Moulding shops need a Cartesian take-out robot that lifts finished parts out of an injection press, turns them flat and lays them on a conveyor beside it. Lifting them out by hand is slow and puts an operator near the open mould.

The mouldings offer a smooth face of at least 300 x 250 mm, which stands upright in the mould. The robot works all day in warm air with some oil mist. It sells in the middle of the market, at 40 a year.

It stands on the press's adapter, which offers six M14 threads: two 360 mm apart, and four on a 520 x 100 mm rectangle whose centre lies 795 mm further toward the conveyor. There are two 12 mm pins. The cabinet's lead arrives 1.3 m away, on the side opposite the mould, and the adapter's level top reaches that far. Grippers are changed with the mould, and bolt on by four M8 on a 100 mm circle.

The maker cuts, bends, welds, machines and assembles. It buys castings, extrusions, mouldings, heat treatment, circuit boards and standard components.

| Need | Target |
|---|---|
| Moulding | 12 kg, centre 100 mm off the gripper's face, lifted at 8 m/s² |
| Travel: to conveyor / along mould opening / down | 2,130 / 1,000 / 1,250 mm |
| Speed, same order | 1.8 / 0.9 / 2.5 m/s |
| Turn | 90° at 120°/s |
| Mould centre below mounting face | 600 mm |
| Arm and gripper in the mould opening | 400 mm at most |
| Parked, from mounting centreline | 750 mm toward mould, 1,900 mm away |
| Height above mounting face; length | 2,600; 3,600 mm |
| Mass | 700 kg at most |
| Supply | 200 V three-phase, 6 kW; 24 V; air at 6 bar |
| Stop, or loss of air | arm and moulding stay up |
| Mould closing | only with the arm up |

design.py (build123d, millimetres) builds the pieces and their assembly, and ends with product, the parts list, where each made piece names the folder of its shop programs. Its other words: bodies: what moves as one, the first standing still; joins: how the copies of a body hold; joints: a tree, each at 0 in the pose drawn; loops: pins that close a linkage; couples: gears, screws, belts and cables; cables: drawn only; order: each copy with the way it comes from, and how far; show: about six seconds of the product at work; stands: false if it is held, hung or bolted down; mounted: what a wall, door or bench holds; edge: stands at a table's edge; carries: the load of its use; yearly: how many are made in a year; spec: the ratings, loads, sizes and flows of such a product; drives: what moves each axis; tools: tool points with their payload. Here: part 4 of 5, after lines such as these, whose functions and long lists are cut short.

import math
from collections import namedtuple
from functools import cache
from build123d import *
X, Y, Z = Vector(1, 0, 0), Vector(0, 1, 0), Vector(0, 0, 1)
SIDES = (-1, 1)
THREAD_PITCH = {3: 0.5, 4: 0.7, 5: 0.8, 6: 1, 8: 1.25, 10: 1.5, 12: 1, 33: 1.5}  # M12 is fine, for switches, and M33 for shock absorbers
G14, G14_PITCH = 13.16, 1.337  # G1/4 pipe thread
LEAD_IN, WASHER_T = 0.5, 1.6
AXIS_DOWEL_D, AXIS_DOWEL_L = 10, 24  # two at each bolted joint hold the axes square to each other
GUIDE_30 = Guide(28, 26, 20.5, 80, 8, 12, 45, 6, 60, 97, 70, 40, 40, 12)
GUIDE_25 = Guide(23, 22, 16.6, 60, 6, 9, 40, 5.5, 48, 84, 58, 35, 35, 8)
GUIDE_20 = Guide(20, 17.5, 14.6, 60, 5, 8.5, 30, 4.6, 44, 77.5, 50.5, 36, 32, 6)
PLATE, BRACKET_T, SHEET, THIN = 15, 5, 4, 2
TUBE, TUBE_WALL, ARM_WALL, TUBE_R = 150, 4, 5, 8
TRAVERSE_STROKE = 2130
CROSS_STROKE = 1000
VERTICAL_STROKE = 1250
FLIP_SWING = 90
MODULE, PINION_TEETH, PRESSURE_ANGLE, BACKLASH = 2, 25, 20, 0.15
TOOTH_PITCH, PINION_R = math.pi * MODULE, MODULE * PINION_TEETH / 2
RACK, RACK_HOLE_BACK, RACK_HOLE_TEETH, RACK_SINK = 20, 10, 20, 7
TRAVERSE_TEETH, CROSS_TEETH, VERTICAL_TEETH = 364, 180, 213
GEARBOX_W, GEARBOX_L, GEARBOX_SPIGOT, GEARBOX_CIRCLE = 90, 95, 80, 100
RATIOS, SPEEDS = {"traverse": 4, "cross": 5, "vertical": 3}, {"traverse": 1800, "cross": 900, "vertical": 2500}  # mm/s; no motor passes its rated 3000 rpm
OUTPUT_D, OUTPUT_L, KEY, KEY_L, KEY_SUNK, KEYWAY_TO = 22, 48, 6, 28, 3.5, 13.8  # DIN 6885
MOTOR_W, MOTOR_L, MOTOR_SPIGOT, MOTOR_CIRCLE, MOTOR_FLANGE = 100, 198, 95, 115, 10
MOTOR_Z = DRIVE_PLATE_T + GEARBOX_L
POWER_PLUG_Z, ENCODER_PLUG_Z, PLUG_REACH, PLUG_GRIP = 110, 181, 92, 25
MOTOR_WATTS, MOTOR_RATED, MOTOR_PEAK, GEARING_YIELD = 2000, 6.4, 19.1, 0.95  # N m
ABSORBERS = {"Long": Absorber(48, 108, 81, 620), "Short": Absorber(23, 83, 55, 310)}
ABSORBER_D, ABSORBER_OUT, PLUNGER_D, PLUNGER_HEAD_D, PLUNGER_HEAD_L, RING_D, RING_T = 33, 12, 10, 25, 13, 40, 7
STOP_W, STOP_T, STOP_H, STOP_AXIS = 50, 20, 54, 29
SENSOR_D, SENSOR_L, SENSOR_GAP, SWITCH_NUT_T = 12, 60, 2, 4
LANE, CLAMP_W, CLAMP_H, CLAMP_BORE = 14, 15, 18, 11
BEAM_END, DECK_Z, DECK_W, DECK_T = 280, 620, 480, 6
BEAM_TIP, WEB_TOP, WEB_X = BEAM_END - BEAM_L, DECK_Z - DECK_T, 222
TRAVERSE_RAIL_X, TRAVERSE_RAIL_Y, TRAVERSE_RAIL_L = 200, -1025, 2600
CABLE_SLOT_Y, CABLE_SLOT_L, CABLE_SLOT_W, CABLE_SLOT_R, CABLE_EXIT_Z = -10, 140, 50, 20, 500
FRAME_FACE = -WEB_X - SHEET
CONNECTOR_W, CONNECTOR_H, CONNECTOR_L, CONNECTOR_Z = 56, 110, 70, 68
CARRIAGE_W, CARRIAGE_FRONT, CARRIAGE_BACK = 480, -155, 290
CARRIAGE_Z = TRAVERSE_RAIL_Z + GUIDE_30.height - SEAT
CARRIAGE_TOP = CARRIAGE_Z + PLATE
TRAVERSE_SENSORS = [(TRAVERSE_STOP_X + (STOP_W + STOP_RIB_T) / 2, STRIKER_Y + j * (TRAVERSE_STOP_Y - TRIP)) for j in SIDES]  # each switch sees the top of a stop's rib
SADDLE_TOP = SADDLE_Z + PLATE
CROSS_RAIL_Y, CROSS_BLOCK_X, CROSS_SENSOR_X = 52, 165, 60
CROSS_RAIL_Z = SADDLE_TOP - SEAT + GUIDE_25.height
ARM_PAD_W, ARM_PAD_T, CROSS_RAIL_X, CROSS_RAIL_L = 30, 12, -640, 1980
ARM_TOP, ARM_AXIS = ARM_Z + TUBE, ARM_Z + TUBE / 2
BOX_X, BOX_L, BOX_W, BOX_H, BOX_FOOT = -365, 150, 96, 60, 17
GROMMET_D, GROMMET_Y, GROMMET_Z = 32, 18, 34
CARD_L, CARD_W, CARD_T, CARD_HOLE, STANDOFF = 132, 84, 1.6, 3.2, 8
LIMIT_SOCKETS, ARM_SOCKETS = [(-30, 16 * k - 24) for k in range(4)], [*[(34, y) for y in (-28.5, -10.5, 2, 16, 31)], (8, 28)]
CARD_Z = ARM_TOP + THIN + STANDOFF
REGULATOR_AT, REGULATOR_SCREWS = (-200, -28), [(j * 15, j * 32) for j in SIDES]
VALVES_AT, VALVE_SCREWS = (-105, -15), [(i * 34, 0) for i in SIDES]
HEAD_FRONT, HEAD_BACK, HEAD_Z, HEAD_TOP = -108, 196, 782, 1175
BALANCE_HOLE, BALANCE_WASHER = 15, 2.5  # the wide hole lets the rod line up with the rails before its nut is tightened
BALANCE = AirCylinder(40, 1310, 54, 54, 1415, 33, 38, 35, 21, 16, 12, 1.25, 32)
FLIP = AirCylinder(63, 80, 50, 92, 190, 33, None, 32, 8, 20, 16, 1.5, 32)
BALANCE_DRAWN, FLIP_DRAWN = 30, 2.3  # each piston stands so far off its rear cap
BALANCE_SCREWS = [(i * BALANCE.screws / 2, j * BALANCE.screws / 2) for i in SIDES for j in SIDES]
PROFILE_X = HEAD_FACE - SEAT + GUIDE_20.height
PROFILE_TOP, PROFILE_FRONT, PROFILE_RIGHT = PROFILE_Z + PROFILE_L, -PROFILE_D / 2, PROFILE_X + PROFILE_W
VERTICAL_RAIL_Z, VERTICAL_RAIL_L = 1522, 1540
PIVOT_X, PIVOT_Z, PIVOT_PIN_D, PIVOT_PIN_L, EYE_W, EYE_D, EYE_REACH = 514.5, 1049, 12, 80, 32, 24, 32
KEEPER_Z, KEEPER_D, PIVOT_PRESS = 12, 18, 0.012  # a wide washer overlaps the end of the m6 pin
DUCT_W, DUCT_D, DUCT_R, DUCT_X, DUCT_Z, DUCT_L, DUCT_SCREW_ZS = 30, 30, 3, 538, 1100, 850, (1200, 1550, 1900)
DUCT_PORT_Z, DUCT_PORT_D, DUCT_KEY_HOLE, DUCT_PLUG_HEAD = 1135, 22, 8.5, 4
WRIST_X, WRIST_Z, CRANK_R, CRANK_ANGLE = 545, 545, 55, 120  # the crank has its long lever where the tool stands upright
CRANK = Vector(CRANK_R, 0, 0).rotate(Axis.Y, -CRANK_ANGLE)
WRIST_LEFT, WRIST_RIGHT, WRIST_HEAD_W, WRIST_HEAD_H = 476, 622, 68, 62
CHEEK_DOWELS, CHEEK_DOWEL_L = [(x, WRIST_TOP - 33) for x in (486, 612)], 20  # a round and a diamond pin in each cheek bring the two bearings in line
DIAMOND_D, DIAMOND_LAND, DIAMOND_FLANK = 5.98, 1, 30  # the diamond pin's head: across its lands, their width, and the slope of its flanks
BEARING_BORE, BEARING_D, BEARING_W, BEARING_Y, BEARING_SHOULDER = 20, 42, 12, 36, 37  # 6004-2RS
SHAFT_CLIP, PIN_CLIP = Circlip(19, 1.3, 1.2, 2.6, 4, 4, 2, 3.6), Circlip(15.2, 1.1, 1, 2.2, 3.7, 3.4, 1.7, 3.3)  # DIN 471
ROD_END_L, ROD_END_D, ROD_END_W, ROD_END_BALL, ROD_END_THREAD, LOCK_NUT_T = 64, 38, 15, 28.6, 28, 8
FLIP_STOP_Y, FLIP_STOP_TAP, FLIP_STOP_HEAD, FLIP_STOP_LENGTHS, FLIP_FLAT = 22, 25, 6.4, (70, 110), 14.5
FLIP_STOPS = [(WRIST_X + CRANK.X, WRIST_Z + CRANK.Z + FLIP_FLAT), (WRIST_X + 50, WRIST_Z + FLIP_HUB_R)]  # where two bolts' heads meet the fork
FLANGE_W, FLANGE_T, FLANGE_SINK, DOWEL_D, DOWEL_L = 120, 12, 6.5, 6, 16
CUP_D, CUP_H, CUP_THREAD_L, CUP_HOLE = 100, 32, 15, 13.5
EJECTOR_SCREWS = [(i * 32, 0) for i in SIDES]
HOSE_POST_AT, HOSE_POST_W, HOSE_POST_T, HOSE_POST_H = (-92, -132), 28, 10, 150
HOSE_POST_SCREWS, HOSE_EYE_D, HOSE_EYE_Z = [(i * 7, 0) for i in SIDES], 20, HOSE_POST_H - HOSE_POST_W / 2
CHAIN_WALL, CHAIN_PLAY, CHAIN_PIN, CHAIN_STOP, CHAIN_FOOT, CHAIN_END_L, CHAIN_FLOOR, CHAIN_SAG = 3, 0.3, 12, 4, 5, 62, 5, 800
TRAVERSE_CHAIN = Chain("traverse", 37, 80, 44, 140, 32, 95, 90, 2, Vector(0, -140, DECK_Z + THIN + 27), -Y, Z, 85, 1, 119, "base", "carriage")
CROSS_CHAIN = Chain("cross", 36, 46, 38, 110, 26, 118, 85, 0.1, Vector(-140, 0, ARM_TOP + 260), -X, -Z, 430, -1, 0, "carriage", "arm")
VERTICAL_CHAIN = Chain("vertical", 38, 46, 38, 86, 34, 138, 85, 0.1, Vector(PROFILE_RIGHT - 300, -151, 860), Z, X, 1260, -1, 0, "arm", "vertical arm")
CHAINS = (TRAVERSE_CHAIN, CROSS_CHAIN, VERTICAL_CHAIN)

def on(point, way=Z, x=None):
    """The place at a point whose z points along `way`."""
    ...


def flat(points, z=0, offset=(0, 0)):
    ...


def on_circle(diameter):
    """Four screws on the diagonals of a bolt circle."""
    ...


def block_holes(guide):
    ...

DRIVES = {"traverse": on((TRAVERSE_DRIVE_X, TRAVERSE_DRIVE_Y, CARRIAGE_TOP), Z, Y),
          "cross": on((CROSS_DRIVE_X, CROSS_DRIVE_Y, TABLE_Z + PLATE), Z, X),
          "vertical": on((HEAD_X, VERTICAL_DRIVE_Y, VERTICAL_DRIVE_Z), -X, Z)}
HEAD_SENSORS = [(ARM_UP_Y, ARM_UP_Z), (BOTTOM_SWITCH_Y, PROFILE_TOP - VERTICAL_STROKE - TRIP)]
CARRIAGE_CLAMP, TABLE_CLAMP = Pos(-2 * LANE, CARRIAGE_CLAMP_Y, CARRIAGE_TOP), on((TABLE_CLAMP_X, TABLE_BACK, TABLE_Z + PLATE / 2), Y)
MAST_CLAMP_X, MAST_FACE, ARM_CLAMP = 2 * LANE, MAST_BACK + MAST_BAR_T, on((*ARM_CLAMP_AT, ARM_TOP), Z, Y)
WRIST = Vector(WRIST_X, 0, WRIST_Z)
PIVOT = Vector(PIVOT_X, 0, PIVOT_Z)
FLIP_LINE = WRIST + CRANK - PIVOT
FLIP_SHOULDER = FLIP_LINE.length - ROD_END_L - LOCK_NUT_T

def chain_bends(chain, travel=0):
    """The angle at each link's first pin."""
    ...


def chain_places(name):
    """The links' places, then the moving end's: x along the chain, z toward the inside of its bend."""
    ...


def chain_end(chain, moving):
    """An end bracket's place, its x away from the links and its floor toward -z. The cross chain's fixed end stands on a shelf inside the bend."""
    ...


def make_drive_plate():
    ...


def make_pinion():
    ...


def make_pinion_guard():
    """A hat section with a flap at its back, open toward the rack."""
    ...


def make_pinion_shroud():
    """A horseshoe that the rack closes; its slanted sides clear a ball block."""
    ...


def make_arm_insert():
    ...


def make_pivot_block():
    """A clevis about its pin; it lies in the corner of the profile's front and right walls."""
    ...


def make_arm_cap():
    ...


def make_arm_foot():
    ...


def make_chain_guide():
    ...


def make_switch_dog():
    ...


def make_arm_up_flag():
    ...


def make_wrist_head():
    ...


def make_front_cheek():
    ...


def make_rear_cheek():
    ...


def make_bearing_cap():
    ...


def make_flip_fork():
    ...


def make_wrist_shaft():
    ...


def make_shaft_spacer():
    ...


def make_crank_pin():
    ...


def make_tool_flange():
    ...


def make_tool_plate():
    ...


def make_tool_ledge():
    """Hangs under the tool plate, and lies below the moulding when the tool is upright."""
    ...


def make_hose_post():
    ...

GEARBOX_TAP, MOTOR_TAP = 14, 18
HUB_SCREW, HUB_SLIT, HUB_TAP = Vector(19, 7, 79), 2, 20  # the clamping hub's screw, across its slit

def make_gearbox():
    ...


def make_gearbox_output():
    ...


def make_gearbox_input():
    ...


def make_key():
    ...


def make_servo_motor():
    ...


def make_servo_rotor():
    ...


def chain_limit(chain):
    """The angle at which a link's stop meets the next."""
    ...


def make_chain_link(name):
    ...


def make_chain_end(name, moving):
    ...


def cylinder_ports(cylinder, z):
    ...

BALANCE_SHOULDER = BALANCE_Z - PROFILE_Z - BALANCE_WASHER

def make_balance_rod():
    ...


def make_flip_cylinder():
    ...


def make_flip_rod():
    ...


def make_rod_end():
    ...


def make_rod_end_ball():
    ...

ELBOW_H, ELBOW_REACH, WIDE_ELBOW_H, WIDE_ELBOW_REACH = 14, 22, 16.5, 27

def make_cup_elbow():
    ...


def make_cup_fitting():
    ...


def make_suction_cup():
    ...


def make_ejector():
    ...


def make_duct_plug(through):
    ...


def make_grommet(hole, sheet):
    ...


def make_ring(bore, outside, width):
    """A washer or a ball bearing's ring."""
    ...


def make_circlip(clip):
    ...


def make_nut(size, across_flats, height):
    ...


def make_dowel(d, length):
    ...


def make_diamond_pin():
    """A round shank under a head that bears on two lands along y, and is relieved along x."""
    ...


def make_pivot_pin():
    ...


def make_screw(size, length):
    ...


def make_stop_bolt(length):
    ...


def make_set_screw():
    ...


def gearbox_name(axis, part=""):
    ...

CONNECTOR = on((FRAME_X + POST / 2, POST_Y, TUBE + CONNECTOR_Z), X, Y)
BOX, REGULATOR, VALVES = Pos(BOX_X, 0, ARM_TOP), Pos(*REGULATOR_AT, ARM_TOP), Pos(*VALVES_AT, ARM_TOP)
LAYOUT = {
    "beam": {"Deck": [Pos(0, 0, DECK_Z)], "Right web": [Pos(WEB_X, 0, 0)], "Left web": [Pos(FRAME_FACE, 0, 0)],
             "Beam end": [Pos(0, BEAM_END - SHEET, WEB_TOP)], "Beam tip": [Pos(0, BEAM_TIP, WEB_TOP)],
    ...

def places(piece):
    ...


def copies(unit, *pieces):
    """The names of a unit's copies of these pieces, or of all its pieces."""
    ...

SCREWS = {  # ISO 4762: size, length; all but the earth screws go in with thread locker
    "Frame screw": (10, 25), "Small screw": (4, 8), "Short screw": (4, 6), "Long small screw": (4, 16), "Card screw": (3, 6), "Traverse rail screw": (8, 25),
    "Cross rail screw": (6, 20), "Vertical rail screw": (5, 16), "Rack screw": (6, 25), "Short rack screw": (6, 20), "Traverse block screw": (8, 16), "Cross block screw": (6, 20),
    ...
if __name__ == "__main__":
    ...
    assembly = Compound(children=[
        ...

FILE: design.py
        *[place * make_duct_plug(True) for place in places("Duct bush")],  # Duct bush
        *[place * make_screw(*SCREWS["Short rack screw"]) for place in places("Short rack screw")],  # Short rack screw
        *[place * make_switch_dog() for place in places("Switch dog")],  # Switch dog
        *[place * make_arm_up_flag() for place in places("Arm-up flag")],  # Arm-up flag
        *[place * make_screw(*SCREWS["Long small screw"]) for place in places("Long small screw")],  # Long small screw
        *[place * make_chain_guide() for place in places("Chain guide")],  # Chain guide
        *[place * make_chain_end("vertical", True) for place in places("Vertical chain moving end")],  # Vertical chain moving end
        *[place * make_screw(*SCREWS["Chain bolt"]) for place in places("Chain bolt")],  # Chain bolt
        *[place * make_nut(5, 8, 4.7) for place in places("Chain nut")],  # Chain nut
        *[place * make_screw(*SCREWS["Wall screw"]) for place in places("Wall screw")],  # Wall screw
        *[place * make_balance_rod() for place in places("Balance rod")],  # Balance rod
        *[place * make_nut(BALANCE.thread, 18, 6) for place in places("Balance nut")],  # Balance nut
        *[place * make_ring(13, 24, BALANCE_WASHER) for place in places("Balance washer")],  # Balance washer
        *[place * make_arm_cap() for place in places("Arm cap")],  # Arm cap
        *[place * make_arm_insert() for place in places("Arm insert")],  # Arm insert
        *[place * make_ring(8.4, 16, WASHER_T) for place in places("Insert washer")],  # Insert washer
        *[place * make_screw(*SCREWS["Insert screw"]) for place in places("Insert screw")],  # Insert screw
        *[place * make_arm_foot() for place in places("Arm foot")],  # Arm foot
        *[place * make_wrist_head() for place in places("Wrist head")],  # Wrist head
        *[place * make_stop_bolt(FLIP_STOP_LENGTHS[0]) for place in places("Short stop bolt")],  # Short stop bolt
        *[place * make_stop_bolt(FLIP_STOP_LENGTHS[1]) for place in places("Long stop bolt")],  # Long stop bolt
        *[place * make_nut(10, 16, 5) for place in places("Stop nut")],  # Stop nut
        *[place * make_screw(*SCREWS["Wrist head screw"]) for place in places("Wrist head screw")],  # Wrist head screw
        *[place * make_pivot_block() for place in places("Pivot block")],  # Pivot block
        *[place * make_pivot_pin() for place in places("Pivot pin")],  # Pivot pin
        *[place * make_ring(6.4, KEEPER_D, WASHER_T) for place in places("Keeper washer")],  # Keeper washer
        *[place * make_screw(*SCREWS["Keeper screw"]) for place in places("Keeper screw")],  # Keeper screw
        *[place * make_dowel(DOWEL_D, CHEEK_DOWEL_L) for place in places("Cheek dowel")],  # Cheek dowel
        *[place * make_diamond_pin() for place in places("Diamond pin")],  # Diamond pin
        *[place * make_front_cheek() for place in places("Front cheek")],  # Front cheek
        *[place * make_rear_cheek() for place in places("Rear cheek")],  # Rear cheek
        *[place * make_screw(*SCREWS["Cheek screw"]) for place in places("Cheek screw")],  # Cheek screw
        *[place * make_ring(27.1, BEARING_D, BEARING_W) for place in places("Bearing outer ring")],  # Bearing outer ring
        *[place * make_bearing_cap() for place in places("Bearing cap")],  # Bearing cap
        *[place * make_flip_cylinder() for place in places("Flip cylinder")],  # Flip cylinder

        *[place * make_flip_rod() for place in places("Flip rod")],  # Flip rod
        *[place * make_nut(FLIP.thread, 24, LOCK_NUT_T) for place in places("Rod nut")],  # Rod nut
        *[place * make_rod_end() for place in places("Rod end")],  # Rod end
        *[place * make_wrist_shaft() for place in places("Wrist shaft")],  # Wrist shaft
        *[place * make_flip_fork() for place in places("Flip fork")],  # Flip fork
        *[place * make_shaft_spacer() for place in places("Shaft spacer")],  # Shaft spacer
        *[place * make_ring(BEARING_BORE, 27, BEARING_W) for place in places("Bearing inner ring")],  # Bearing inner ring
        *[place * make_circlip(SHAFT_CLIP) for place in places("Shaft circlip")],  # Shaft circlip
        *[place * make_crank_pin() for place in places("Crank pin")],  # Crank pin
        *[place * make_rod_end_ball() for place in places("Rod end ball")],  # Rod end ball
        *[place * make_circlip(PIN_CLIP) for place in places("Pin circlip")],  # Pin circlip
        *[place * make_tool_flange() for place in places("Tool flange")],  # Tool flange
        *[place * make_screw(*SCREWS["Flange screw"]) for place in places("Flange screw")],  # Flange screw
        *[place * make_dowel(DOWEL_D, DOWEL_L) for place in places("Tool dowel")],  # Tool dowel
        *[place * make_dowel(DOWEL_D, DOWEL_L) for place in places("Flange dowel")],  # Flange dowel
        *[place * make_tool_plate() for place in places("Tool plate")],  # Tool plate
        *[place * make_tool_ledge() for place in places("Tool ledge")],  # Tool ledge
        *[place * make_screw(*SCREWS["Tool screw"]) for place in places("Tool screw")],  # Tool screw
        *[place * make_cup_fitting() for place in places("Cup fitting")],  # Cup fitting
        *[place * make_suction_cup() for place in places("Suction cup")],  # Suction cup
        *[place * make_cup_elbow() for place in places("Cup elbow")],  # Cup elbow
        *[place * make_ejector() for place in places("Ejector")],  # Ejector
        *[place * make_hose_post() for place in places("Hose post")],  # Hose post
        *[place * make_screw(*SCREWS["Post screw"]) for place in places("Post screw")],  # Post screw
        *[place * make_grommet(HOSE_EYE_D, HOSE_POST_T) for place in places("Hose grommet")],  # Hose grommet
        *[place * make_drive_plate() for place in places("Drive plate")],  # Drive plate
        *[place * make_gearbox() for place in places("Traverse gearbox")],  # Traverse gearbox
        *[place * make_gearbox() for place in places("Cross gearbox")],  # Cross gearbox
        *[place * make_gearbox() for place in places("Vertical gearbox")],  # Vertical gearbox
        *[place * make_servo_motor() for place in places("Servo motor")],  # Servo motor
        *[place * make_screw(*SCREWS["Gearbox screw"]) for place in places("Gearbox screw")],  # Gearbox screw
        *[place * make_screw(*SCREWS["Motor screw"]) for place in places("Motor screw")],  # Motor screw
        *[place * make_ring(8.4, 16, WASHER_T) for place in places("Drive washer")],  # Drive washer
        *[place * make_screw(*SCREWS["Drive screw"]) for place in places("Drive screw")],  # Drive screw
        *[place * make_gearbox_output() for place in places("Traverse gearbox output")],  # Traverse gearbox output
        *[place * make_gearbox_output() for place in places("Cross gearbox output")],  # Cross gearbox output
        *[place * make_gearbox_output() for place in places("Vertical gearbox output")],  # Vertical gearbox output
        *[place * make_key() for place in places("Key")],  # Key
        *[place * make_pinion() for place in places("Pinion")],  # Pinion
        *[place * make_pinion_guard() for place in places("Pinion guard")],  # Pinion guard
        *[place * make_pinion_shroud() for place in places("Pinion shroud")],  # Pinion shroud
        *[place * make_screw(*SCREWS["Shroud screw"]) for place in places("Shroud screw")],  # Shroud screw
        *[place * make_set_screw() for place in places("Set screw")],  # Set screw
        *[place * make_gearbox_input() for place in places("Traverse gearbox input")],  # Traverse gearbox input
        *[place * make_gearbox_input() for place in places("Cross gearbox input")],  # Cross gearbox input
        *[place * make_gearbox_input() for place in places("Vertical gearbox input")],  # Vertical gearbox input
        *[place * make_screw(*SCREWS["Hub screw"]) for place in places("Hub screw")],  # Hub screw
        *[place * make_servo_rotor() for place in places("Servo rotor")],  # Servo rotor
        *[place * make_chain_link("traverse") for place in places("Traverse chain link")],  # Traverse chain link
        *[place * make_chain_link("cross") for place in places("Cross chain link")],  # Cross chain link
        *[place * make_chain_link("vertical") for place in places("Vertical chain link")],  # Vertical chain link
    ])


# ================================================================ pieces
STEEL, SHEET_STEEL, ALUMINIUM, SHEET_ALUMINIUM, PROFILE_ALUMINIUM = "mild steel S235", "steel DC01", "aluminium 6061-T6", "aluminium 5052-H32", "aluminium 6063-T6"
BLUE, YELLOW, OLIVE, DARK, BLACK, BARE = "#1e78c4 paint", "#f4c400 paint", "#4d4a35 paint", "#3d3b39 paint", "black paint", "anodised aluminium"


def made(material, finish, *names):
    return {name: {"folder": name.lower().replace(" ", "_").replace("-", "_"), "material": material, "finish": finish} for name in names}


def bought(name, material, finish, grams, *threads):
    return {"bought": name, "material": material, "finish": finish, "grams": grams, **({"threads": [t for group in threads for t in group]} if threads else {})}


def thread(points, way, d, length, pitch=None, male=False):
    return [{"male": male, "d": d, "pitch": pitch or THREAD_PITCH[d], "from": list(p), "to": list(Vector(p) + way * length)} for p in points]


def guide_pieces(axis, size, guide, length, rail_grams_per_mm, block_grams, finish="blackened steel"):
    return {f"{axis} rail": bought(f"profile rail {size}, {length} long", "bearing steel", finish, round(rail_grams_per_mm * length)),
            f"{axis} block": bought(f"ball block {size}, standard, with wipers", "bearing steel", finish, block_grams, thread(flat(block_holes(guide), guide.height), -Z, guide.screw, guide.deep))}


def rack_piece(teeth):
    return bought(f"rack module {MODULE}, {RACK} x {RACK}, {teeth} teeth, hardened and ground", "steel C45", "blackened steel", round(2.7 * teeth * TOOTH_PITCH))


def chain_pieces(chain, finish, grams):
    name, size = f"{chain.name.capitalize()} chain", f"{chain.height} x {chain.width}, pitch {chain.pitch}, R{chain.least}"
    return {f"{name} link": bought(f"energy chain link {size}", "PA6-GF30", finish, grams),
            **{f"{name} {end} end": bought(f"{end} end bracket with tie comb for energy chain {size}", "PA6-GF30", finish, grams) for end in ("fixed", "moving")}}


def gearbox_pieces(axis):
    unit = f"planetary gearbox {GEARBOX_W}, {RATIOS[axis]}:1, 160 N m, with clamping hub"
    return {gearbox_name(axis): bought(unit, "steel", "dark grey paint", 2600, thread(flat(on_circle(GEARBOX_CIRCLE)), Z, 6, GEARBOX_TAP), thread(flat(on_circle(MOTOR_CIRCLE), GEARBOX_L), -Z, 8, MOTOR_TAP)),
            gearbox_name(axis, " output"): bought(unit, "steel", "steel", 850),
            gearbox_name(axis, " input"): bought(unit, "steel", "steel", 250, thread([(HUB_SCREW.X, -HUB_SLIT / 2, HUB_SCREW.Z)], -Y, 6, HUB_TAP - 4))}


def absorber_pieces(size, body_grams, plunger_grams):
    stroke, length, _, joules = ABSORBERS[size]
    unit = f"hydraulic safety shock absorber M{ABSORBER_D} x {THREAD_PITCH[ABSORBER_D]}, stroke {stroke}, {joules} J, with stop collar and return spring"
    return {f"{size} absorber": bought(unit, "steel", "blackened steel", body_grams, thread(ORIGIN, -Z, ABSORBER_D, length, male=True)), f"{size} plunger": bought(unit, "chromed steel C45", "chrome", plunger_grams)}


def port_threads(cylinder, z):
    return thread([(0, -cylinder.depth / 2, port) for port in cylinder_ports(cylinder, z)], Y, G14, 10, G14_PITCH)


ORIGIN = [(0, 0, 0)]
MOTOR = f"AC servo motor {MOTOR_WATTS / 1000:g} kW, 200 V, {MOTOR_RATED} N m at 3000 rpm, raised inertia 10 kg cm2, flange {MOTOR_W}, with 24 V spring brake 9 N m and absolute encoder"
BALANCE_UNIT = f"ISO air cylinder {BALANCE.bore} x {BALANCE.stroke}, high-speed type for 3 m/s, low friction, 633 N pull at 6 bar"
FLIP_UNIT = f"flat air cylinder, oval piston equal to bore {FLIP.bore}, stroke {FLIP.stroke}, rear eye, extended rod, adjustable cushions, two reed switches, 1870 N at 6 bar"
ROD_END = "female rod end M16 x 1.5, bore 16, 28.5 kN"
CUP = f"flat nitrile suction cup {CUP_D} mm on a bulkhead spigot G1/4 x {CUP_THREAD_L}, 265 N at 0.6 bar below ambient"
PIECES = {
    **made(STEEL, BLUE, "Right web", "Left web", "Beam end", "Beam tip", "Pedestal diaphragm", "Beam diaphragm", "Belly", "Rear foot", "Front foot", "Lifting lug", "Beam lip", "Frame pad"),
    **made(STEEL, OLIVE, "Deck", "Beam rail pad", "Rack pad", "Stop rib"), **made(SHEET_STEEL, OLIVE, "Chain tray"),
    **made(STEEL, DARK, "Frame side", "Frame tie", "Frame flange", "Frame cap", "Frame post", "Post cap", "Carriage plate", "Carriage cheek", "Carriage striker", "Saddle", "Saddle striker",
           "Table leg", "Drive table", "Mast foot"),
    **made(STEEL, YELLOW, "Mast post", "Mast cap", "Mast bar", "Mast hood", "Mast shelf", "Arm tube", "Arm flange", "Arm rail pad", "Rack ledge", "Arm pad", "Absorber lug",
           "Head plate", "Head flange", "Balance shelf", "Balance steady", "Chain bracket", "Bracket arm"),
    "Tail cap": {"folder": "frame_cap", "material": STEEL, "finish": YELLOW}, "Deck lug": {"folder": "absorber_lug", "material": STEEL, "finish": OLIVE},
    **{f"{name} earth pad": {"folder": "arm_pad", "material": STEEL, "finish": finish} for name, finish in (("Beam", BLUE), ("Frame", DARK))},  # masked under the lugs
    **made(STEEL, "blackened steel", "Drive plate", "Switch dog"), **made("case-hardening steel 16MnCr5", "steel", "Pinion"),
    **made(SHEET_STEEL, BLACK, "Card box", "Card cover", "Pinion guard"), **made("FR4", "green", "Signal card"),
    **made(PROFILE_ALUMINIUM, BARE, "Arm profile"), **made(PROFILE_ALUMINIUM, "#8c8780 paint", "Duct"),
    **made(SHEET_ALUMINIUM, YELLOW, "Chain guide"), **made(SHEET_ALUMINIUM, BARE, "Hatch lid", "Tool ledge"),
    **made(ALUMINIUM, BARE, "Arm insert", "Pivot block", "Arm cap", "Arm foot", "Arm-up flag", "Wrist head", "Front cheek", "Rear cheek", "Bearing cap", "Flip fork", "Tool flange", "Tool plate", "Hose post", "Pinion shroud"),
    **made("steel C45", "steel", "Wrist shaft", "Shaft spacer", "Crank pin"),
    **guide_pieces("Traverse", 30, GUIDE_30, TRAVERSE_RAIL_L, 4.47, 880, "steel"), **guide_pieces("Cross", 25, GUIDE_25, CROSS_RAIL_L, 3.21, 510), **guide_pieces("Vertical", 20, GUIDE_20, VERTICAL_RAIL_L, 2.21, 300),
    "Traverse rack": rack_piece(TRAVERSE_TEETH), "Cross rack": rack_piece(CROSS_TEETH), "Vertical rack": rack_piece(VERTICAL_TEETH),
    "Servo motor": bought(MOTOR, "aluminium", BLACK, 4700), "Servo rotor": bought(MOTOR, "steel", "steel", 2800),
    **gearbox_pieces("traverse"), **gearbox_pieces("cross"), **gearbox_pieces("vertical"),
    "Key": bought(f"parallel key DIN6885 A {KEY} x {KEY} x {KEY_L}, steel C45", "steel C45", "steel", 7.55),
    **chain_pieces(TRAVERSE_CHAIN, "#5c5a50 plastic", 130), **chain_pieces(CROSS_CHAIN, "black plastic", 55), **chain_pieces(VERTICAL_CHAIN, "#2b2f36 plastic", 55),
    "Balance cylinder": bought(BALANCE_UNIT, "aluminium", "#77756f paint", 4400, thread(flat(BALANCE_SCREWS), -Z, 6, 16), port_threads(BALANCE, -BALANCE.body)),
    "Balance rod": bought(BALANCE_UNIT, "chromed steel C45", "chrome", 2400, thread([(0, 0, BALANCE_SHOULDER)], Z, BALANCE.thread, BALANCE.thread_l, BALANCE.pitch, male=True)),
    "Flip cylinder": bought(FLIP_UNIT, "aluminium", BARE, 1400, port_threads(FLIP, EYE_REACH)),
    "Flip rod": bought(FLIP_UNIT, "chromed steel C45", "chrome", 950, thread([(0, 0, FLIP_SHOULDER)], Z, FLIP.thread, FLIP.thread_l, FLIP.pitch, male=True)),
    "Rod end": bought(ROD_END, "zinc steel", "zinc steel", 157, thread([(0, 0, -ROD_END_L)], Z, FLIP.thread, ROD_END_THREAD, FLIP.pitch)), "Rod end ball": bought(ROD_END, "bearing steel", "chrome", 53),
    "Elbow": bought("push-in elbow G1/4 male, for 6 mm tube", "brass", "nickel", 20, thread(ORIGIN, -Z, G14, 8, G14_PITCH, male=True)),
    "Wide elbow": bought("push-in elbow G1/4 male, for 10 mm tube", "brass", "nickel", 24, thread(ORIGIN, -Z, G14, 7, G14_PITCH, male=True)),
    "Breather": bought("flat sintered breather G1/4", "brass", "nickel", 11, thread(ORIGIN, -Z, G14, 7, G14_PITCH, male=True)),
    "Cup elbow": bought("push-in elbow G1/4 female with thread sealant, for 6 mm tube", "brass", "nickel", 20, thread(ORIGIN, Z, G14, 10, G14_PITCH)),
    "Cup fitting": bought(CUP, "brass", "nickel", 26, thread(ORIGIN, Z, G14, CUP_THREAD_L, G14_PITCH, male=True)), "Suction cup": {**bought(CUP, "nitrile rubber", "black rubber", 53), "flexible": True},
    "Ejector": bought("vacuum ejector 60 l/min, 0.85 bar below ambient, four ports, silencer, with vacuum non-return valve, 24 V 1 W vent valve and 24 V vacuum switch", "PBT-GF30", "black plastic", 320, thread(flat(EJECTOR_SCREWS), Z, 5, 10)),
    "Valve island": bought("valve island G1/8, 24 V DC 2 W a coil, with inlet non-return valve and pressure switch: a 5/3 valve, centre exhausted, on a double pilot-operated check valve with bleed button "
                           "and exhaust throttles, and a 3/2 valve open at rest", "aluminium", "black plastic", 720),
    "Regulator": bought("precision pressure regulator G1/4, 0 to 10 bar, 1000 l/min forward and relieving, with gauge and locking knob", "aluminium", BLACK, 520),
    "Switch box": bought("inductive multiple position switch 24 V, 5 mm, two channels on tracks 16 apart", "aluminium", BLACK, 450),
    "Connector": bought("heavy-duty modular connector, surface housing, 500 V 40 A, with earth contact, signal and air modules", "aluminium", "grey paint", 650),
    "Proximity switch": bought("inductive proximity switch M12 x 1, 24 V, flush, 4 mm on all metals", "brass", "nickel", 30, thread(ORIGIN, Z, SENSOR_D, SENSOR_L, male=True)),
    **{f"{name} stop bolt": {"bought": f"ISO4017 M10x{length}"} for name, length in zip(("Short", "Long"), FLIP_STOP_LENGTHS)}, "Stop nut": {"bought": "ISO4035 M10"},
    "Earth lug": bought("bare ring terminal 6 mm2, M6", "copper, tinned", "tin", 2.1), "Earth washer": bought("toothed lock washer DIN 6798 A, M6", "spring steel", "zinc steel", 0.35), "Balance washer": {"bought": "ISO7089 M12"},
    **{f"{name} trim": bought(f"rubber edge trim for {sheet} mm sheet, cut to length", "rubber EPDM", "black rubber", 14) for name, sheet in (("Deck", DECK_T), ("Web", SHEET))},
    "Duct plug": bought(f"plug for tube {DUCT_W} x {DUCT_D}", "polyethylene", "black plastic", 5), "Duct bush": bought(f"open cable bush for tube {DUCT_W} x {DUCT_D}", "polyethylene", "black plastic", 3),
    "Switch nut": bought("lock nut M12 x 1, 17 across flats", "brass", "nickel", 5, thread(ORIGIN, Z, SENSOR_D, SWITCH_NUT_T)),
    **absorber_pieces("Long", 530, 100), **absorber_pieces("Short", 430, 80),
    "Lock ring": bought(f"slotted lock ring M{ABSORBER_D} x {THREAD_PITCH[ABSORBER_D]}", "steel", "blackened steel", 21, thread(ORIGIN, Z, ABSORBER_D, RING_T)),
    **{name: bought(f"cable clamp with rubber insert, for {lanes} cables of 8 to {CLAMP_BORE} mm", "PP", "black plastic", 4 * lanes + 2) for name, lanes in (("Cable clamp", 2), ("Wide cable clamp", 4))},
    "Cable clip": bought("cable tie block with brass thread M6", "PA6", "black plastic", 4, thread(ORIGIN, Z, 6, 9)),
    "Grommet": bought(f"rubber grommet for a {GROMMET_D} hole", "rubber EPDM", "black rubber", 4),
    "Hose grommet": bought(f"rubber grommet for a {HOSE_EYE_D} hole", "rubber EPDM", "black rubber", 2),
    "Standoff": bought("hexagon standoff M3 x 8, male and female", "brass", "nickel", 2, thread(ORIGIN, -Z, 3, 6, male=True), thread([(0, 0, STANDOFF)], -Z, 3, 6)),
    "Bearing inner ring": {"bought": "BEARING 6004"}, "Bearing outer ring": {"bought": "BEARING 6004"},
    "Shaft circlip": bought("shaft circlip DIN 471 20 x 1.2, groove 19 x 1.3", "spring steel", "blackened steel", 1.3),
    "Pin circlip": bought("shaft circlip DIN 471 16 x 1, groove 15.2 x 1.1", "spring steel", "blackened steel", 0.7),
    "Pivot pin": bought(f"pull dowel ISO 8735 {PIVOT_PIN_D} x {PIVOT_PIN_L}, hardened and ground", "bearing steel", "steel", 68), "Keeper washer": bought("wide washer ISO 7093 M6", "steel", "zinc steel", 2.8),
    **{f"{name} dowel": {"bought": f"ISO2338 {d}x{length}"} for name, d, length in (("Axis", AXIS_DOWEL_D, AXIS_DOWEL_L), ("Cheek", DOWEL_D, CHEEK_DOWEL_L), ("Flange", DOWEL_D, DOWEL_L), ("Tool", DOWEL_D, DOWEL_L))},
    "Diamond pin": bought(f"diamond locating pin {DOWEL_D} x {CHEEK_DOWEL_L}, shank r6, head {DIAMOND_D} +0/-0.01, hardened and ground", "bearing steel", "steel", 3.4),
    "Chain nut": {"bought": "ISO4032 M5"}, "Balance nut": {"bought": "ISO4035 M12x1.25"}, "Rod nut": {"bought": "ISO4035 M16x1.5"},
    "Drive washer": {"bought": "ISO7089 M8"}, "Insert washer": {"bought": "ISO7089 M8"}, "Button screw": {"bought": "ISO7380 M5x8"}, "Set screw": {"bought": "ISO4026 M6x8"},
    **{name: {"bought": f"ISO4762 M{size}x{length}", "finish": "blackened steel"} for name, (size, length) in SCREWS.items()},
}

for piece, mouths, way, d, length in (("Carriage plate", flat(TRAVERSE_SENSORS), Z, SENSOR_D, PLATE), ("Saddle", [(i * CROSS_SENSOR_X, 0, 0) for i in SIDES], Z, SENSOR_D, PLATE),
                                      ("Head plate", [(0, y, z - HEAD_Z) for y, z in HEAD_SENSORS], X, SENSOR_D, PLATE),
                                      ("Wrist head", [(x - WRIST_X, FLIP_STOP_Y, -WRIST_HEAD_H) for x, _ in FLIP_STOPS], Z, 10, FLIP_STOP_TAP)):
    PIECES[piece]["threads"] = thread(mouths, way, d, length)


# ================================================================ bodies, joints and joins
def links(chain):
    return copies(f"{chain.name} chain")


def link_body(chain, k):
    return f"{chain.name} link {k + 1}"


def pin_joint(chain, k):
    return f"{chain.name} pin {k + 1}"


BODY_UNITS = {"base": ("beam", "frame", "beam fittings"), "carriage": ("carriage", "saddle", "mast", "mast shelf", "traverse drive", "cross drive"),
              "arm": ("cross arm", "arm fittings", "head", "bracket", "vertical drive"), "vertical arm": ("profile", "guide", "cap", "hatch", "wrist"), "tool": ("flip", "tool"),
              "flip cylinder": ("flip cylinder",), "flip rod": ("flip rod",), **{f"{axis} {part}": (f"{axis} {part}",) for axis in DRIVES for part in ("pinion", "rotor")}}
BODIES = {**{body: [c for unit in units for c in copies(unit)] for body, units in BODY_UNITS.items()},
          **{link_body(c, k): [link] for c in CHAINS for k, link in enumerate(links(c))}}
DRIVE_BODY = {"traverse": "carriage", "cross": "carriage", "vertical": "arm"}
PINION_RATIO = {axis: way * math.degrees(1 / PINION_R) for axis, way in (("traverse", 1), ("cross", 1), ("vertical", -1))}  # degrees a mm


def z_of(place):
    return Plane(place).z_dir


def joint(name, kind, base, moves, point, axis, span=None, **more):
    return {"name": name, "type": kind, "on": base, "moves": moves, "at": list(point), "axis": list(axis), **({"range": span} if span else {}), **more}


JOINTS = [
    joint("traverse", "slide", "base", "carriage", (0, 0, CARRIAGE_Z), -Y, [0, TRAVERSE_STROKE]),
    joint("cross", "slide", "carriage", "arm", (0, 0, CROSS_RAIL_Z), X, [0, CROSS_STROKE]),
    joint("vertical", "slide", "arm", "vertical arm", (PROFILE_X, 0, ARM_AXIS), -Z, [0, VERTICAL_STROKE]),
    joint("flip", "hinge", "vertical arm", "tool", WRIST, -Y, [0, FLIP_SWING]),
    joint("flip cylinder", "hinge", "vertical arm", "flip cylinder", PIVOT, Y, [-0.2, 3.4]),
    joint("flip piston", "slide", "flip cylinder", "flip rod", PIVOT, FLIP_LINE.normalized(), [-FLIP_DRAWN, FLIP.stroke - FLIP_DRAWN]),
    *[joint(f"{axis} {part}", "hinge", DRIVE_BODY[axis], f"{axis} {part}", seat.position, z_of(seat)) for axis, seat in DRIVES.items() for part in ("pinion", "rotor")],
    # the stops moulded into the links end these ranges
    *[joint(pin_joint(c, k), "hinge", link_body(c, k - 1) if k else c.fixed, link_body(c, k), place.position, c.run.cross(c.inward), [round(-c.slack - bend, 2), round(chain_limit(c) - bend, 2)], limp=True)
      for c in CHAINS for k, (place, bend) in enumerate(zip(chain_places(c.name), chain_bends(c)))],
]
LOOPS = [{"between": ["flip rod", "tool"], "at": list(WRIST + CRANK), "axis": list(Y)},  # the rod end is a ball, which turns about this axis only
         *[{"between": [link_body(c, c.links - 1), c.moving], "at": list(chain_end(c, True).position), "axis": list(c.run.cross(c.inward))} for c in CHAINS]]


def one(unit, piece):
    return copies(unit, piece)[0]


COUPLES = [couple for axis in DRIVES for couple in (
    {"follows": f"{axis} pinion", "drive": axis, "ratio": PINION_RATIO[axis], "between": [one(f"{axis} pinion", "Pinion"), f"{axis.capitalize()} rack-1"]},
    {"follows": f"{axis} rotor", "drive": f"{axis} pinion", "ratio": RATIOS[axis], "between": [one(f"{axis} rotor", gearbox_name(axis, " input")), one(f"{axis} pinion", gearbox_name(axis, " output"))], "unit": True})]
NEWTONS = {axis: ratio * GEARING_YIELD / PINION_R * 1000 for axis, ratio in RATIOS.items()}  # at the rack, for each N m of the motor


def join(how, unit, first, *others):
    """Each copy of the other pieces to each copy of the first."""
    return [[a, b, how] for a in copies(unit, first) for b in copies(unit, *others)]


def pairs(how, firsts, seconds):
    return [[a, b, how] for a, b in zip(firsts, seconds)]


JOINS = [  # welds are MAG fillets
    *join("weld", "beam", "Deck", "Right web", "Left web", "Beam end", "Beam tip", "Pedestal diaphragm", "Beam diaphragm", "Beam lip", "Beam rail pad", "Rack pad", "Deck lug", "Stop rib"),
    *pairs("weld", copies("beam", "Stop rib"), sorted(2 * copies("beam", "Deck lug"))), *pairs("weld", copies("beam", "Lifting lug"), 2 * copies("beam", "Beam tip") + 2 * copies("beam", "Beam end")),
    *[j for web in ("Right web", "Left web") for j in join("weld", "beam", web, "Beam end", "Beam tip", "Pedestal diaphragm", "Beam diaphragm", "Rear foot", "Front foot", "Belly")],
    *join("weld", "beam", "Left web", "Frame pad", "Beam earth pad"), *join("weld", "beam", "Rear foot", "Beam end"), [one("beam", "Front foot"), copies("beam", "Pedestal diaphragm")[1], "weld"],
    *join("weld", "frame", "Frame side", "Frame tie", "Frame cap", "Frame post", "Frame earth pad"), *join("weld", "frame", "Frame post", "Post cap"), *pairs("weld", copies("frame", "Frame tie"), copies("frame", "Frame flange")),
    *join("weld", "carriage", "Carriage plate", "Carriage cheek", "Carriage striker"), *join("weld", "saddle", "Saddle", "Saddle striker", "Table leg"), *join("weld", "saddle", "Drive table", "Table leg"),
    *join("weld", "mast", "Mast post", "Mast foot", "Mast bar"), *pairs("weld", copies("mast", "Mast post"), copies("mast", "Mast cap")), *join("weld", "mast", "Mast hood", "Mast bar", "Mast shelf"),
    *join("weld", "cross arm", "Arm tube", "Arm flange", "Tail cap", "Arm rail pad", "Rack ledge", "Arm pad", "Absorber lug"),
    *join("weld", "head", "Head plate", "Head flange", "Balance shelf", "Balance steady", "Absorber lug"), *join("weld", "bracket", "Chain bracket", "Bracket arm"),
    *[[one(f"{axis} rotor", gearbox_name(axis, " input")), one(f"{axis} rotor", "Servo rotor"), "clamp"] for axis in DRIVES],
    *join("press", "flip", "Wrist shaft", "Flip fork", "Bearing inner ring"), *join("press", "profile", "Duct", "Duct plug", "Duct bush"),
    *join("press", "hatch", "Pivot pin", "Pivot block"), *join("press", "wrist", "Wrist head", "Diamond pin"),
    # m6 pins tapped into H7 holes, drawn at their nominal size
    *join("press", "flip", "Tool flange", "Tool dowel"), *join("press", "flip", "Flip fork", "Flange dowel"), *join("press", "wrist", "Wrist head", "Cheek dowel"),
    *join("press", "cross arm", "Arm flange", "Axis dowel"), *pairs("press", copies("carriage", "Carriage cheek"), copies("carriage", "Axis dowel")),
    *join("snap", "flip", "Wrist shaft", "Shaft circlip"), *join("snap", "flip", "Crank pin", "Pin circlip"),
]


# ================================================================ order of assembly
def put(unit, piece, way=None, travel=70):
    """Brings a unit's copies of a piece in from `way`, or each along its own z."""
    ways = {}
    for name, place in zip(copies(unit, piece), LAYOUT[unit][piece]):
        ways.setdefault(tuple(round(v, 5) + 0.0 for v in way or z_of(place)), []).append(name)
    return [{"put": names, "from": list(direction), "travel": travel} for direction, names in ways.items()]


def fit(unit, *pieces):
    return [step for piece in pieces for step in put(unit, piece)]


def together(names, way, travel):
    return [{"put": names, "from": list(way), "travel": travel}]


def group(name, steps, way, travel):
    """Built aside, then brought in as one."""
    return [{"group": name, "steps": steps}, *together([f"@{name}"], way, travel)]


def each_side(unit, *pieces, travel=70):
    """The front copies come from the front, the rear ones from behind."""
    return [step for k, j in enumerate(SIDES) for step in together([copies(unit, piece)[k] for piece in pieces], Y * j, travel)]


def fit_absorbers(unit, size):
    pieces = zip(copies(unit, f"{size} absorber"), copies(unit, f"{size} plunger"), LAYOUT[unit][f"{size} absorber"])
    length, reach = ABSORBERS[size].body, ABSORBERS[size].reach
    rings = [step for name, place, travel in zip(copies(unit, "Lock ring"), LAYOUT[unit]["Lock ring"], 2 * (ABSORBER_OUT + reach + 3, length - ABSORBER_OUT - STOP_T + 3)) for step in together([name], z_of(place), travel)]
    return [step for body, plunger, place in pieces for step in together([body, plunger], z_of(place), length)] + rings


def fit_earth(unit):
    return fit(unit, "Earth lug", "Earth washer", "Earth screw")


def singly(names, way, travel):
    return [step for name in names for step in together([name], way, travel)]


def fit_drive(axis):
    drive, pinion, rotor, way = f"{axis} drive", f"{axis} pinion", f"{axis} rotor", z_of(DRIVES[axis])
    bench = [{"put": [one(drive, gearbox_name(axis)), one(pinion, gearbox_name(axis, " output")), one(rotor, gearbox_name(axis, " input"))]}, *put(pinion, "Key", travel=12),
             *put(pinion, "Pinion", -way), *fit(pinion, "Set screw"), *put(drive, "Drive plate", -way), *fit(drive, "Gearbox screw"),
             *together([one(drive, "Servo motor"), one(rotor, "Servo rotor")], way, 60), *fit(drive, "Motor screw"), *fit(rotor, "Hub screw")]
    return [{"group": drive, "steps": bench}, {"put": [f"@{drive}"], "path": [list(way * 100), list(Z * 400)]}, *fit(drive, "Drive washer", "Drive screw")]


def fit_chain(chain):
    return [{"put": links(chain)[k::2], "in_place": "opened"} for k in (0, 1)]  # the chain comes joined, and its side plates spring over the end brackets' pins


DOWN_THE_ROD = FLIP_LINE.normalized()
WRIST_STEPS = [  # the cylinder goes up into the profile, and is pinned and piped through the hatch
    *put("hatch", "Cable clip", Y, 140), *fit("hatch", "Short clip screw"), {"put": copies("hatch", "Pivot block"), "path": [list(-X * 3), list(Y * 150)]}, *fit("hatch", "Wall screw"),
    *put("wrist", "Arm insert", -Z, 80), *fit("wrist", "Wall screw"),
    *together([one("flip cylinder", "Flip cylinder"), one("flip rod", "Flip rod")], DOWN_THE_ROD, 330), *put("hatch", "Pivot pin", Y, 130),
    *fit("hatch", "Keeper washer", "Keeper screw"), *fit("flip cylinder", "Elbow"),
    *group("wrist head", [{"put": copies("wrist", "Wrist head")}, *fit("wrist", "Cheek dowel", "Diamond pin", "Arm foot", "Wrist head screw"),
                          *[step for bolt, nut in zip(copies("wrist", "Short stop bolt", "Long stop bolt"), copies("wrist", "Stop nut"))
                            for step in group(bolt.lower(), [{"put": [bolt]}, *together([nut], Z, 30)], -Z, 30)]], -Z, 130), *fit("wrist", "Insert washer", "Insert screw"),
    *put("flip rod", "Rod nut", DOWN_THE_ROD), *together([one("flip rod", "Rod end"), one("flip", "Rod end ball")], DOWN_THE_ROD, 40),
    *group("fork", [{"put": copies("flip", "Flip fork")}, *put("flip", "Wrist shaft", Y, 90), *fit("flip", "Shaft spacer"), *put("flip", "Flange dowel", -Z)], -Z, 70),
    *put("flip", "Crank pin", -Y), *put("flip", "Pin circlip", Y, 10), *fit("wrist", "Front cheek", "Rear cheek", "Cheek screw"),
    *[step for k, j in enumerate(SIDES) for step in together([copies("wrist", "Bearing outer ring")[k], copies("flip", "Bearing inner ring")[k]], Y * j, 30)],
    *each_side("flip", "Shaft circlip", travel=10), *fit("wrist", "Bearing cap", "Long small screw"), *put("flip", "Tool flange", -Z), *fit("flip", "Flange screw"), *put("flip", "Tool dowel", -Z),
    *fit("hatch", "Hatch lid", "Small screw")]
HEAD_STEPS = [
    {"put": copies("head", "Head plate")}, *put("head", "Head flange", -Y), *put("head", "Balance shelf", -X), *put("head", "Balance steady", -X), *fit("head", "Absorber lug"),
    *fit("head", "Pinion shroud", "Shroud screw", "Proximity switch"), *put("head", "Switch nut", X), *fit("head", "Switch box", "Switch screw"), *fit_absorbers("head", "Short"),
    *together([one("head", "Balance cylinder"), one("profile", "Balance rod")], Z, 470), *fit("head", "Balance screw", "Wide elbow", "Breather")]
# both arms get their ball blocks on the bench, and the plates are screwed to the blocks where these lie; the hoist then sets each axis onto its two dowels
VERTICAL_AXIS_STEPS = [
    {"put": copies("profile", "Arm profile")}, *fit("profile", "Vertical rail", "Vertical rail screw", "Vertical rack", "Short rack screw"),
    *singly(copies("head", "Vertical block")[::-1], -Z, 270), *put("profile", "Duct", -Y), *fit("profile", "Switch dog", "Small screw", "Duct plug", "Duct bush", "Arm-up flag", "Long small screw"),
    *WRIST_STEPS, *put("cap", "Arm insert", Z, 80), *fit("cap", "Wall screw", "Arm cap", "Insert washer", "Insert screw"), *together(copies("profile", "Balance washer")[:1], Z, 20),
    {"group": "head", "steps": HEAD_STEPS}, {"put": ["@head"], "path": [list(Z * 36), list(-X * 130)]}, *fit("head", "Vertical block screw"),
    *together(copies("profile", "Balance washer")[1:], -Z, 20), *fit("profile", "Balance nut")]
CROSS_AXIS_STEPS = [
    {"put": copies("cross arm", "Arm tube")}, *put("cross arm", "Arm flange", X), *fit("cross arm", "Tail cap", "Arm rail pad"), *put("cross arm", "Rack ledge", Y), *put("cross arm", "Arm pad", -Z),
    *fit("cross arm", "Absorber lug", "Axis dowel", "Cross rail", "Cross rail screw", "Cross rack", "Rack screw"), *fit_absorbers("cross arm", "Short"), *singly(copies("saddle", "Cross block"), X, 570),
    {"group": "saddle", "steps": [{"put": copies("saddle", "Saddle")}, *fit("saddle", "Saddle striker", "Table leg", "Drive table"), *put("saddle", "Pinion guard", Y, 100),
                                  *fit("saddle", "Button screw", "Proximity switch", "Switch nut", "Cable clamp", "Clamp screw")]},
    {"put": ["@saddle"], "path": [list(-Z * 3), list(-X * 160), list(Y * 23), list(-Z * 160)]}, *fit("saddle", "Cross block screw")]
ORDER = [
    {"put": copies("beam", "Deck")}, *put("beam", "Left web", -Z), *put("beam", "Frame pad", X),
    *[step for piece in ("Right web", "Pedestal diaphragm", "Beam diaphragm", "Beam lip", "Rear foot", "Front foot", "Belly") for step in put("beam", piece, -Z, 650)],
    *put("beam", "Beam end", Y), *put("beam", "Beam tip", -Y), *fit("beam", "Lifting lug", "Beam rail pad", "Rack pad", "Beam earth pad", "Deck lug", "Stop rib"),
    *group("frame", [{"put": copies("frame", "Frame side")}, *put("frame", "Frame tie", X), *put("frame", "Frame flange", X), *fit("frame", "Frame cap", "Frame post", "Post cap", "Frame earth pad")], -X, 70),
    *fit("beam fittings", "Frame screw", "Connector", "Small screw", "Deck trim", "Web trim"), *fit_earth("beam fittings"),
    *fit("beam fittings", "Traverse rail", "Traverse rail screw", "Traverse rack", "Rack screw"),
    *singly(copies("beam fittings", "Chain tray"), Z, 70), *fit("beam fittings", "Button screw"),
    *put("beam fittings", "Traverse chain fixed end", Z), *fit("beam fittings", "Chain screw"), *fit_absorbers("beam fittings", "Long"),
    *singly(copies("carriage", "Traverse block"), Y, 420),
    *group("carriage", [{"put": copies("carriage", "Carriage plate")}, *fit("carriage", "Carriage cheek", "Carriage striker", "Axis dowel", "Proximity switch", "Switch nut", "Wide cable clamp", "Clamp screw"),
                        *fit_earth("carriage"), *put("carriage", "Pinion guard", -Z), *fit("carriage", "Button screw")], Z, 70), *fit("carriage", "Traverse block screw"), *fit_drive("traverse"),
    *group("cross axis", CROSS_AXIS_STEPS, Z, 400), *put("saddle", "Saddle screw", Z, 40), *put("cross arm", "Cross chain moving end", Z), *fit("cross arm", "Short chain screw"), *fit_drive("cross"),
    *fit("arm fittings", "Card box", "Standoff", "Signal card", "Card screw"), *[step for name, i in zip(copies("arm fittings", "Grommet"), SIDES) for step in together([name], X * i, 10)],
    *fit("arm fittings", "Card cover", "Short screw", "Regulator", "Valve island", "Unit screw"), *fit_earth("arm fittings"),
    *group("vertical axis", VERTICAL_AXIS_STEPS, X, 100), *fit("head", "Head screw"), *put("head", "Cable clip", -X), *fit("head", "Clip screw"), *fit_drive("vertical"), *fit("arm fittings", "Cable clamp", "Clamp screw"),
    *group("guide", [{"put": copies("guide", "Chain guide")}, *fit("guide", "Vertical chain moving end", "Chain bolt", "Button screw", "Chain nut")], X, 70), *fit("profile", "Button screw"),
    *group("bracket", [{"put": copies("bracket", "Chain bracket")}, *put("bracket", "Bracket arm", X), *fit("bracket", "Vertical chain fixed end", "Short chain screw")], -Y, 40), *fit("bracket", "Bracket screw"),
    *group("mast", [{"put": copies("mast", "Mast foot")}, *put("mast", "Mast post", Z), *fit("mast", "Mast cap"), *put("mast", "Mast bar", Y), *put("mast", "Mast hood", Z, 300), *put("mast", "Mast shelf", -X, 130),
                    *fit("mast", "Traverse chain moving end", "Chain bolt", "Chain nut", "Wide cable clamp", "Clamp screw"), *fit_earth("mast"),
                    *put("mast shelf", "Cross chain fixed end", -X), *fit("mast shelf", "Chain screw")], Z, 320), *fit("mast", "Mast screw"),
    *group("tool", [{"put": copies("tool", "Tool plate")}, *put("tool", "Tool ledge", -Z), *fit("tool", "Keeper washer", "Keeper screw"),
                    *[step for pair in zip(copies("tool", "Cup fitting"), copies("tool", "Suction cup")) for step in together(list(pair), -Z, 30)],
                    *fit("tool", "Cup elbow", "Ejector", "Unit screw", "Hose post", "Post screw", "Hose grommet")], -Z, 40), *fit("tool", "Tool screw"),

    *[step for chain in CHAINS for step in fit_chain(chain)],
]


CYCLE = [({"cross": 450, "flip": FLIP_SWING}, 0.8), ({"vertical": 900}, 0.9), ({"cross": 540}, 0.3), ({"cross": 450}, 0.3), ({"vertical": 0}, 0.9),
         ({"traverse": 1300, "flip": 0}, 1.5), ({"vertical": 450}, 0.7), ({"vertical": 180}, 0.6)]


def show():
    steps, pose = [], {"traverse": 0, "cross": 0, "vertical": 0, "flip": 0}
    bends = {c.name: [0] * c.links for c in CHAINS}
    for goal, seconds in CYCLE:
        rolling = [c for c in CHAINS if c.name in goal]
        count = max(math.ceil(abs(goal[c.name] - pose[c.name]) / c.pitch) for c in rolling)
        clock = [seconds * math.acos(1 - 2 * k / count) / math.pi for k in range(count + 1)]
        for k in range(1, count + 1):
            move = {axis: round(pose[axis] + (goal[axis] - pose[axis]) * k / count, 3) for axis in goal}
            for c in rolling:
                now = [round(a - b, 3) for a, b in zip(chain_bends(c, move[c.name]), chain_bends(c))]
                move |= {pin_joint(c, i): angle for i, angle in enumerate(now) if angle != bends[c.name][i]}
                bends[c.name] = now
            steps.append({"move": move, "seconds": round(clock[k] - clock[k - 1], 3), "steady": True})
        pose |= goal
    return steps


# ================================================================ cables and tubes
# The cabinet is left out, with its isolator, 20 A breaker and residual-current device. All of this reaches the robot at the connector on the base frame:
#   200 V three-phase, 12 A rated and 36 A for 1 s, from each of three 2 kW servo drives: traverse, cross and vertical motor, each by its power cable (4 x 1.5), clamped between chain and plug.
#   Earth: 6 mm2 leads on screws of their own, on spots masked from the paint: to the frame, on to the beam, through the traverse chain to the mast, and from there to the carriage and through the cross chain to the cross arm.
#     Saddle and head are screwed to these on bare milled faces. The vertical arm carries only 24 V.
#   24 V 0.8 A for each motor's spring brake, from its drive's brake relay: the screened pair in the same power cable.
#   5 V 0.2 A and serial data for each absolute encoder, from its drive: encoder cable. The encoders' soft limits end all three strokes, and the depth of each mould is taught by them.
#   24 V for sensors and 24 V for valves, each fused at 2 A, with twelve inputs and three outputs of the controller: trunk (18 x 0.25) to the signal card.
#     Inputs: four limit switches on the carriage, the bottom limit switch on the head, two channels of the switch box (the top limit, and a dog that checks the encoder at each dive),
#     the arm-up switch, two reed switches on the flip cylinder, the vacuum switch, and the valve island's pressure switch. A limit switch or low pressure stops all drives.
#     Outputs, switched by the card's transistors: flip and flip back, 2 W each, and release, 3 W, which shuts off the ejector's air and opens its vent valve.
#   Air at 6 bar, filtered, in a 10 x 8 hose: to the regulator, and from there to the valve island and, at 4 bar, under the balance cylinder's piston, which then lifts 420 N.
#     The island's inlet non-return valve and its pilot checks keep the wrist's pressure while the balance cylinder draws air or the supply fails; the ejector's non-return valve then keeps the vacuum.
#   The stop button and the press's guards open the cabinet's safety relay: it takes the drives' torque off, which drops the brakes, and cuts the valves' 24 V.
#     The flip valve then goes to its centre and the pilot checks shut, so the wrist stops where it is; the cups go on sucking.
POWER_D, ENCODER_D, TRUNK_D, AIR_D, TUBE_D, EARTH_D, SIGNAL_D = 11, 8, 10, 10, 6, 5, 4
BEND = 3.1  # diameters
RISER_Y, LIMIT_RISER_Y, LIMIT_LIFT = MAST_FACE + CLAMP_H / 2, -90, 9
COIL_AT, COIL_R, COIL_STEP = Vector(-700, -150, 362), 310, 24
UNDER_SADDLE_Z, UNDER_HEAD_Z, ARM_RUN_Z, PLUG_STRAIGHT = CARRIAGE_TOP + CLAMP_H / 2, 742, ARM_TOP + 12, PLUG_GRIP + 45
CARD_TOP, RUBBER, GREY_CABLE, AIR_TUBE, EARTH_LEAD = CARD_Z + CARD_T, "black rubber", "#3a3c3e plastic", "#b9bcc0 plastic", "#8fa82a plastic"


def stretch(body, d, *corners):
    """Points along straight runs between these corners, which are rounded to the cable's bend radius."""
    corners = [Vector(p) for p in corners]
    ways = [(b - a).normalized() for a, b in zip(corners, corners[1:])]
    points = [(corners[0], ways[0])]
    for corner, before, after in zip(corners[1:], ways, ways[1:]):
        reach = BEND * d * math.tan(math.radians(before.get_angle(after)) / 2)
        middle = corner + (after - before).normalized() * (math.hypot(BEND * d, reach) - BEND * d)
        points += [(corner - before * reach, before), (middle, (before + after).normalized()), (corner + after * reach, after)]
    points.append((corners[-1], ways[-1]))
    return [(body, p, way) for (p, way), (last, _) in zip(points, [(None, None)] + points) if last is None or (p - last).length > 0.5]


def in_chain(chain, lane, lift=0):
    """Through the middle of every link, `lane` to the side and `lift` toward the inside of the bend."""
    return [(link_body(chain, k), (place * Pos(chain.pitch / 2, lane, lift)).position, Plane(place).x_dir) for k, place in enumerate(chain_places(chain.name)[:-1])]


def mouth(chain, moving, lane, lift=0):
    """Where that lane leaves an end bracket."""
    place = chain_end(chain, True) if moving else on(chain.start, chain.inward, chain.run)
    return (place * Pos(CHAIN_END_L if moving else -CHAIN_END_L, lane, lift)).position


def cable(d, finish, *stretches):
    return {"d": d, "finish": finish, "through": [[body, [round(v, 2) for v in p], [round(v, 3) for v in way]] for part in stretches for body, p, way in part]}


def lane_x(k):
    return (k - 3.5) * LANE


def from_connector(k, d):
    """Lane k: round the coil, into the beam, up through the deck and along the traverse chain."""
    x, y = lane_x(k), CABLE_SLOT_Y + lane_x(k)
    gland = (CONNECTOR * Pos(13 if k > 3 else -13, k % 4 * 20 - 30, CONNECTOR_L + 14)).position
    coil = [("base", COIL_AT + (-Z * (COIL_R + k % 3 * 18)).rotate(Axis.Y, -45 * n) + Y * (k * COIL_STEP + n * 1.5), X.rotate(Axis.Y, -45 * n)) for n in range(9)]
    end = mouth(TRAVERSE_CHAIN, False, x)
    beam = stretch("base", d, (FRAME_FACE - 10, y, CABLE_EXIT_Z), (x, y, CABLE_EXIT_Z), (x, CABLE_SLOT_Y, WEB_TOP - 18), (x, CABLE_SLOT_Y, end.Z), end)
    return [("base", gland, X), *coil, ("base", Vector(FRAME_FACE - 120, y, CABLE_EXIT_Z - 140), Z), *beam, *in_chain(TRAVERSE_CHAIN, x)]


def plug(axis, z):
    return (DRIVES[axis] * Pos(PLUG_REACH - PLUG_GRIP, 0, MOTOR_Z + z)).position


def to_carriage_motor(k, d, axis, plug_z):
    x, start, end = lane_x(k), mouth(TRAVERSE_CHAIN, True, lane_x(k)), plug(axis, plug_z)
    ahead = end + Plane(DRIVES[axis]).x_dir * PLUG_STRAIGHT
    rise = [(x, ahead.Y, UNDER_SADDLE_Z), (x, ahead.Y, end.Z)]
    if axis == "cross":  # round the back of the carriage, and up through the clamp on the drive table
        side = 1 if d == POWER_D else -1
        back, clamp = CARRIAGE_BACK - 9 * side, (TABLE_CLAMP * Pos(side * LANE / 2, 0, CLAMP_H / 2)).position
        rise = [(x, back, UNDER_SADDLE_Z), (clamp.X, back, UNDER_SADDLE_Z), (clamp.X, clamp.Y, SADDLE_TOP + 20), (clamp.X, clamp.Y, end.Z), (ahead.X, clamp.Y, end.Z)]
    way = [(x, RISER_Y, start.Z), (x, RISER_Y, UNDER_SADDLE_Z), *rise, ahead]
    return cable(d, RUBBER, from_connector(k, d), stretch("carriage", d, start, *way, end))


def to_arm(k, d, lane, *way):
    """Up behind the hood, along the cross chain, and on by that way."""
    x, start, top = lane_x(k), mouth(TRAVERSE_CHAIN, True, lane_x(k)), mouth(CROSS_CHAIN, False, lane)
    mast = stretch("carriage", d, start, (x, RISER_Y, start.Z), (x, RISER_Y, top.Z), (x, lane, top.Z), top)
    return cable(d, RUBBER, from_connector(k, d), mast, in_chain(CROSS_CHAIN, lane), stretch("arm", d, mouth(CROSS_CHAIN, True, lane), *way))


def to_vertical_motor(k, d, lane, plug_z, z, rise_x):
    start, end, side = mouth(CROSS_CHAIN, True, lane), plug("vertical", plug_z), BOX_W / 2 + 10
    top, clamp = end.Z + PLUG_STRAIGHT + (d - ENCODER_D) * 5, (ARM_CLAMP * Pos(LANE / 2 * (1 if d == POWER_D else -1), 0, CLAMP_H / 2)).position
    return to_arm(k, d, lane, start + X * 12, (BOX_X - BOX_L / 2 - 12, side, z), (clamp.X - 55, side, z), clamp - X * 20, (rise_x, clamp.Y, clamp.Z), (rise_x, clamp.Y, top), (end.X, end.Y, top), end)


def on_card(socket, height):
    return Vector(BOX_X + socket[0], socket[1], CARD_TOP + height)


def in_grommet(side, y, z, out=0):
    return Vector(BOX_X + side * (BOX_L / 2 + out), GROMMET_Y + y, ARM_TOP + GROMMET_Z + z)


def limit_cable(k, switch, turn_y, turn_z, riser_x):
    """From a limit switch on the carriage to the card."""
    tail, lane, socket = (switch * Pos(0, 0, SENSOR_L)).position, 5 * k - 2, on_card(LIMIT_SOCKETS[k], 9)
    top, end, gate = mouth(CROSS_CHAIN, False, lane, LIMIT_LIFT), mouth(CROSS_CHAIN, True, lane, LIMIT_LIFT), (4.5 * k - 6.75, 6)
    mast = stretch("carriage", SIGNAL_D, tail, (tail.X, tail.Y, turn_z), (tail.X, turn_y, turn_z), (riser_x, turn_y, turn_z), (riser_x, LIMIT_RISER_Y, ARM_AXIS),
                   (riser_x, LIMIT_RISER_Y, top.Z), (riser_x, lane, top.Z), top)
    arm = stretch("arm", SIGNAL_D, end, end + X * 12, in_grommet(-1, *gate, 14), in_grommet(-1, *gate, -10), (socket.X, socket.Y, in_grommet(-1, *gate).Z), socket)
    return cable(SIGNAL_D, GREY_CABLE, mast, in_chain(CROSS_CHAIN, lane, LIMIT_LIFT), arm)


def from_card(k):
    """Corners from socket k through the right grommet, to a lane behind the valves."""
    socket, gate, y = on_card(ARM_SOCKETS[k], 9), (4.5 * k - 9, 3) if k < 5 else (0, 9), 25 + 5 * k
    return [socket, (socket.X, socket.Y, in_grommet(1, *gate).Z), in_grommet(1, *gate, -9), in_grommet(1, *gate, 12), (REGULATOR_AT[0] - 25, y, ARM_RUN_Z - 6)]


def to_front(k, x, y):
    """The same, then across the arm at x to a lane along its front."""
    corners, z = from_card(k), ARM_RUN_Z - (6 if k < 3 else 1.5)  # those for the wrist cross over the others
    return [*corners, (x, corners[-1][1], z), (x, y, z)]


def from_valve(x, y, lane_y, z):
    port = (VALVES * Pos(x, y, 68)).position
    return [port, port + Z * (z - 968), (VALVES_AT[0] + 75, lane_y, port.Z + z - 968), (VALVES_AT[0] + 135, lane_y, z)]


def to_wrist(k, d, corners, gate):
    """On from these corners: under the head and up the vertical chain; and the corners down the duct, to this place in the profile's port."""
    lane, drop_x, edge, last = 9 * k - 10, 310 + 7 * k, -TUBE / 2 - 12, Vector(corners[-1])
    foot, top = mouth(VERTICAL_CHAIN, False, lane), mouth(VERTICAL_CHAIN, True, lane)
    arm = stretch("arm", d, *corners, (drop_x - 40, last.Y, last.Z), (drop_x, edge, last.Z), (drop_x, edge, UNDER_HEAD_Z), (drop_x, foot.Y, UNDER_HEAD_Z), (foot.X, foot.Y, UNDER_HEAD_Z), foot)
    x, duct_y = DUCT_X + gate[0], PROFILE_FRONT - DUCT_D + (7 if d == TUBE_D else 12.5)
    return [*arm, *in_chain(VERTICAL_CHAIN, lane)], [top, top - Z * 12, (x, duct_y, DUCT_Z + DUCT_L + 20), (x, duct_y, DUCT_PORT_Z + gate[1])]


def outlet(elbow, ahead=0):
    return (elbow * Pos(ELBOW_REACH + ahead, 0, ELBOW_H)).position
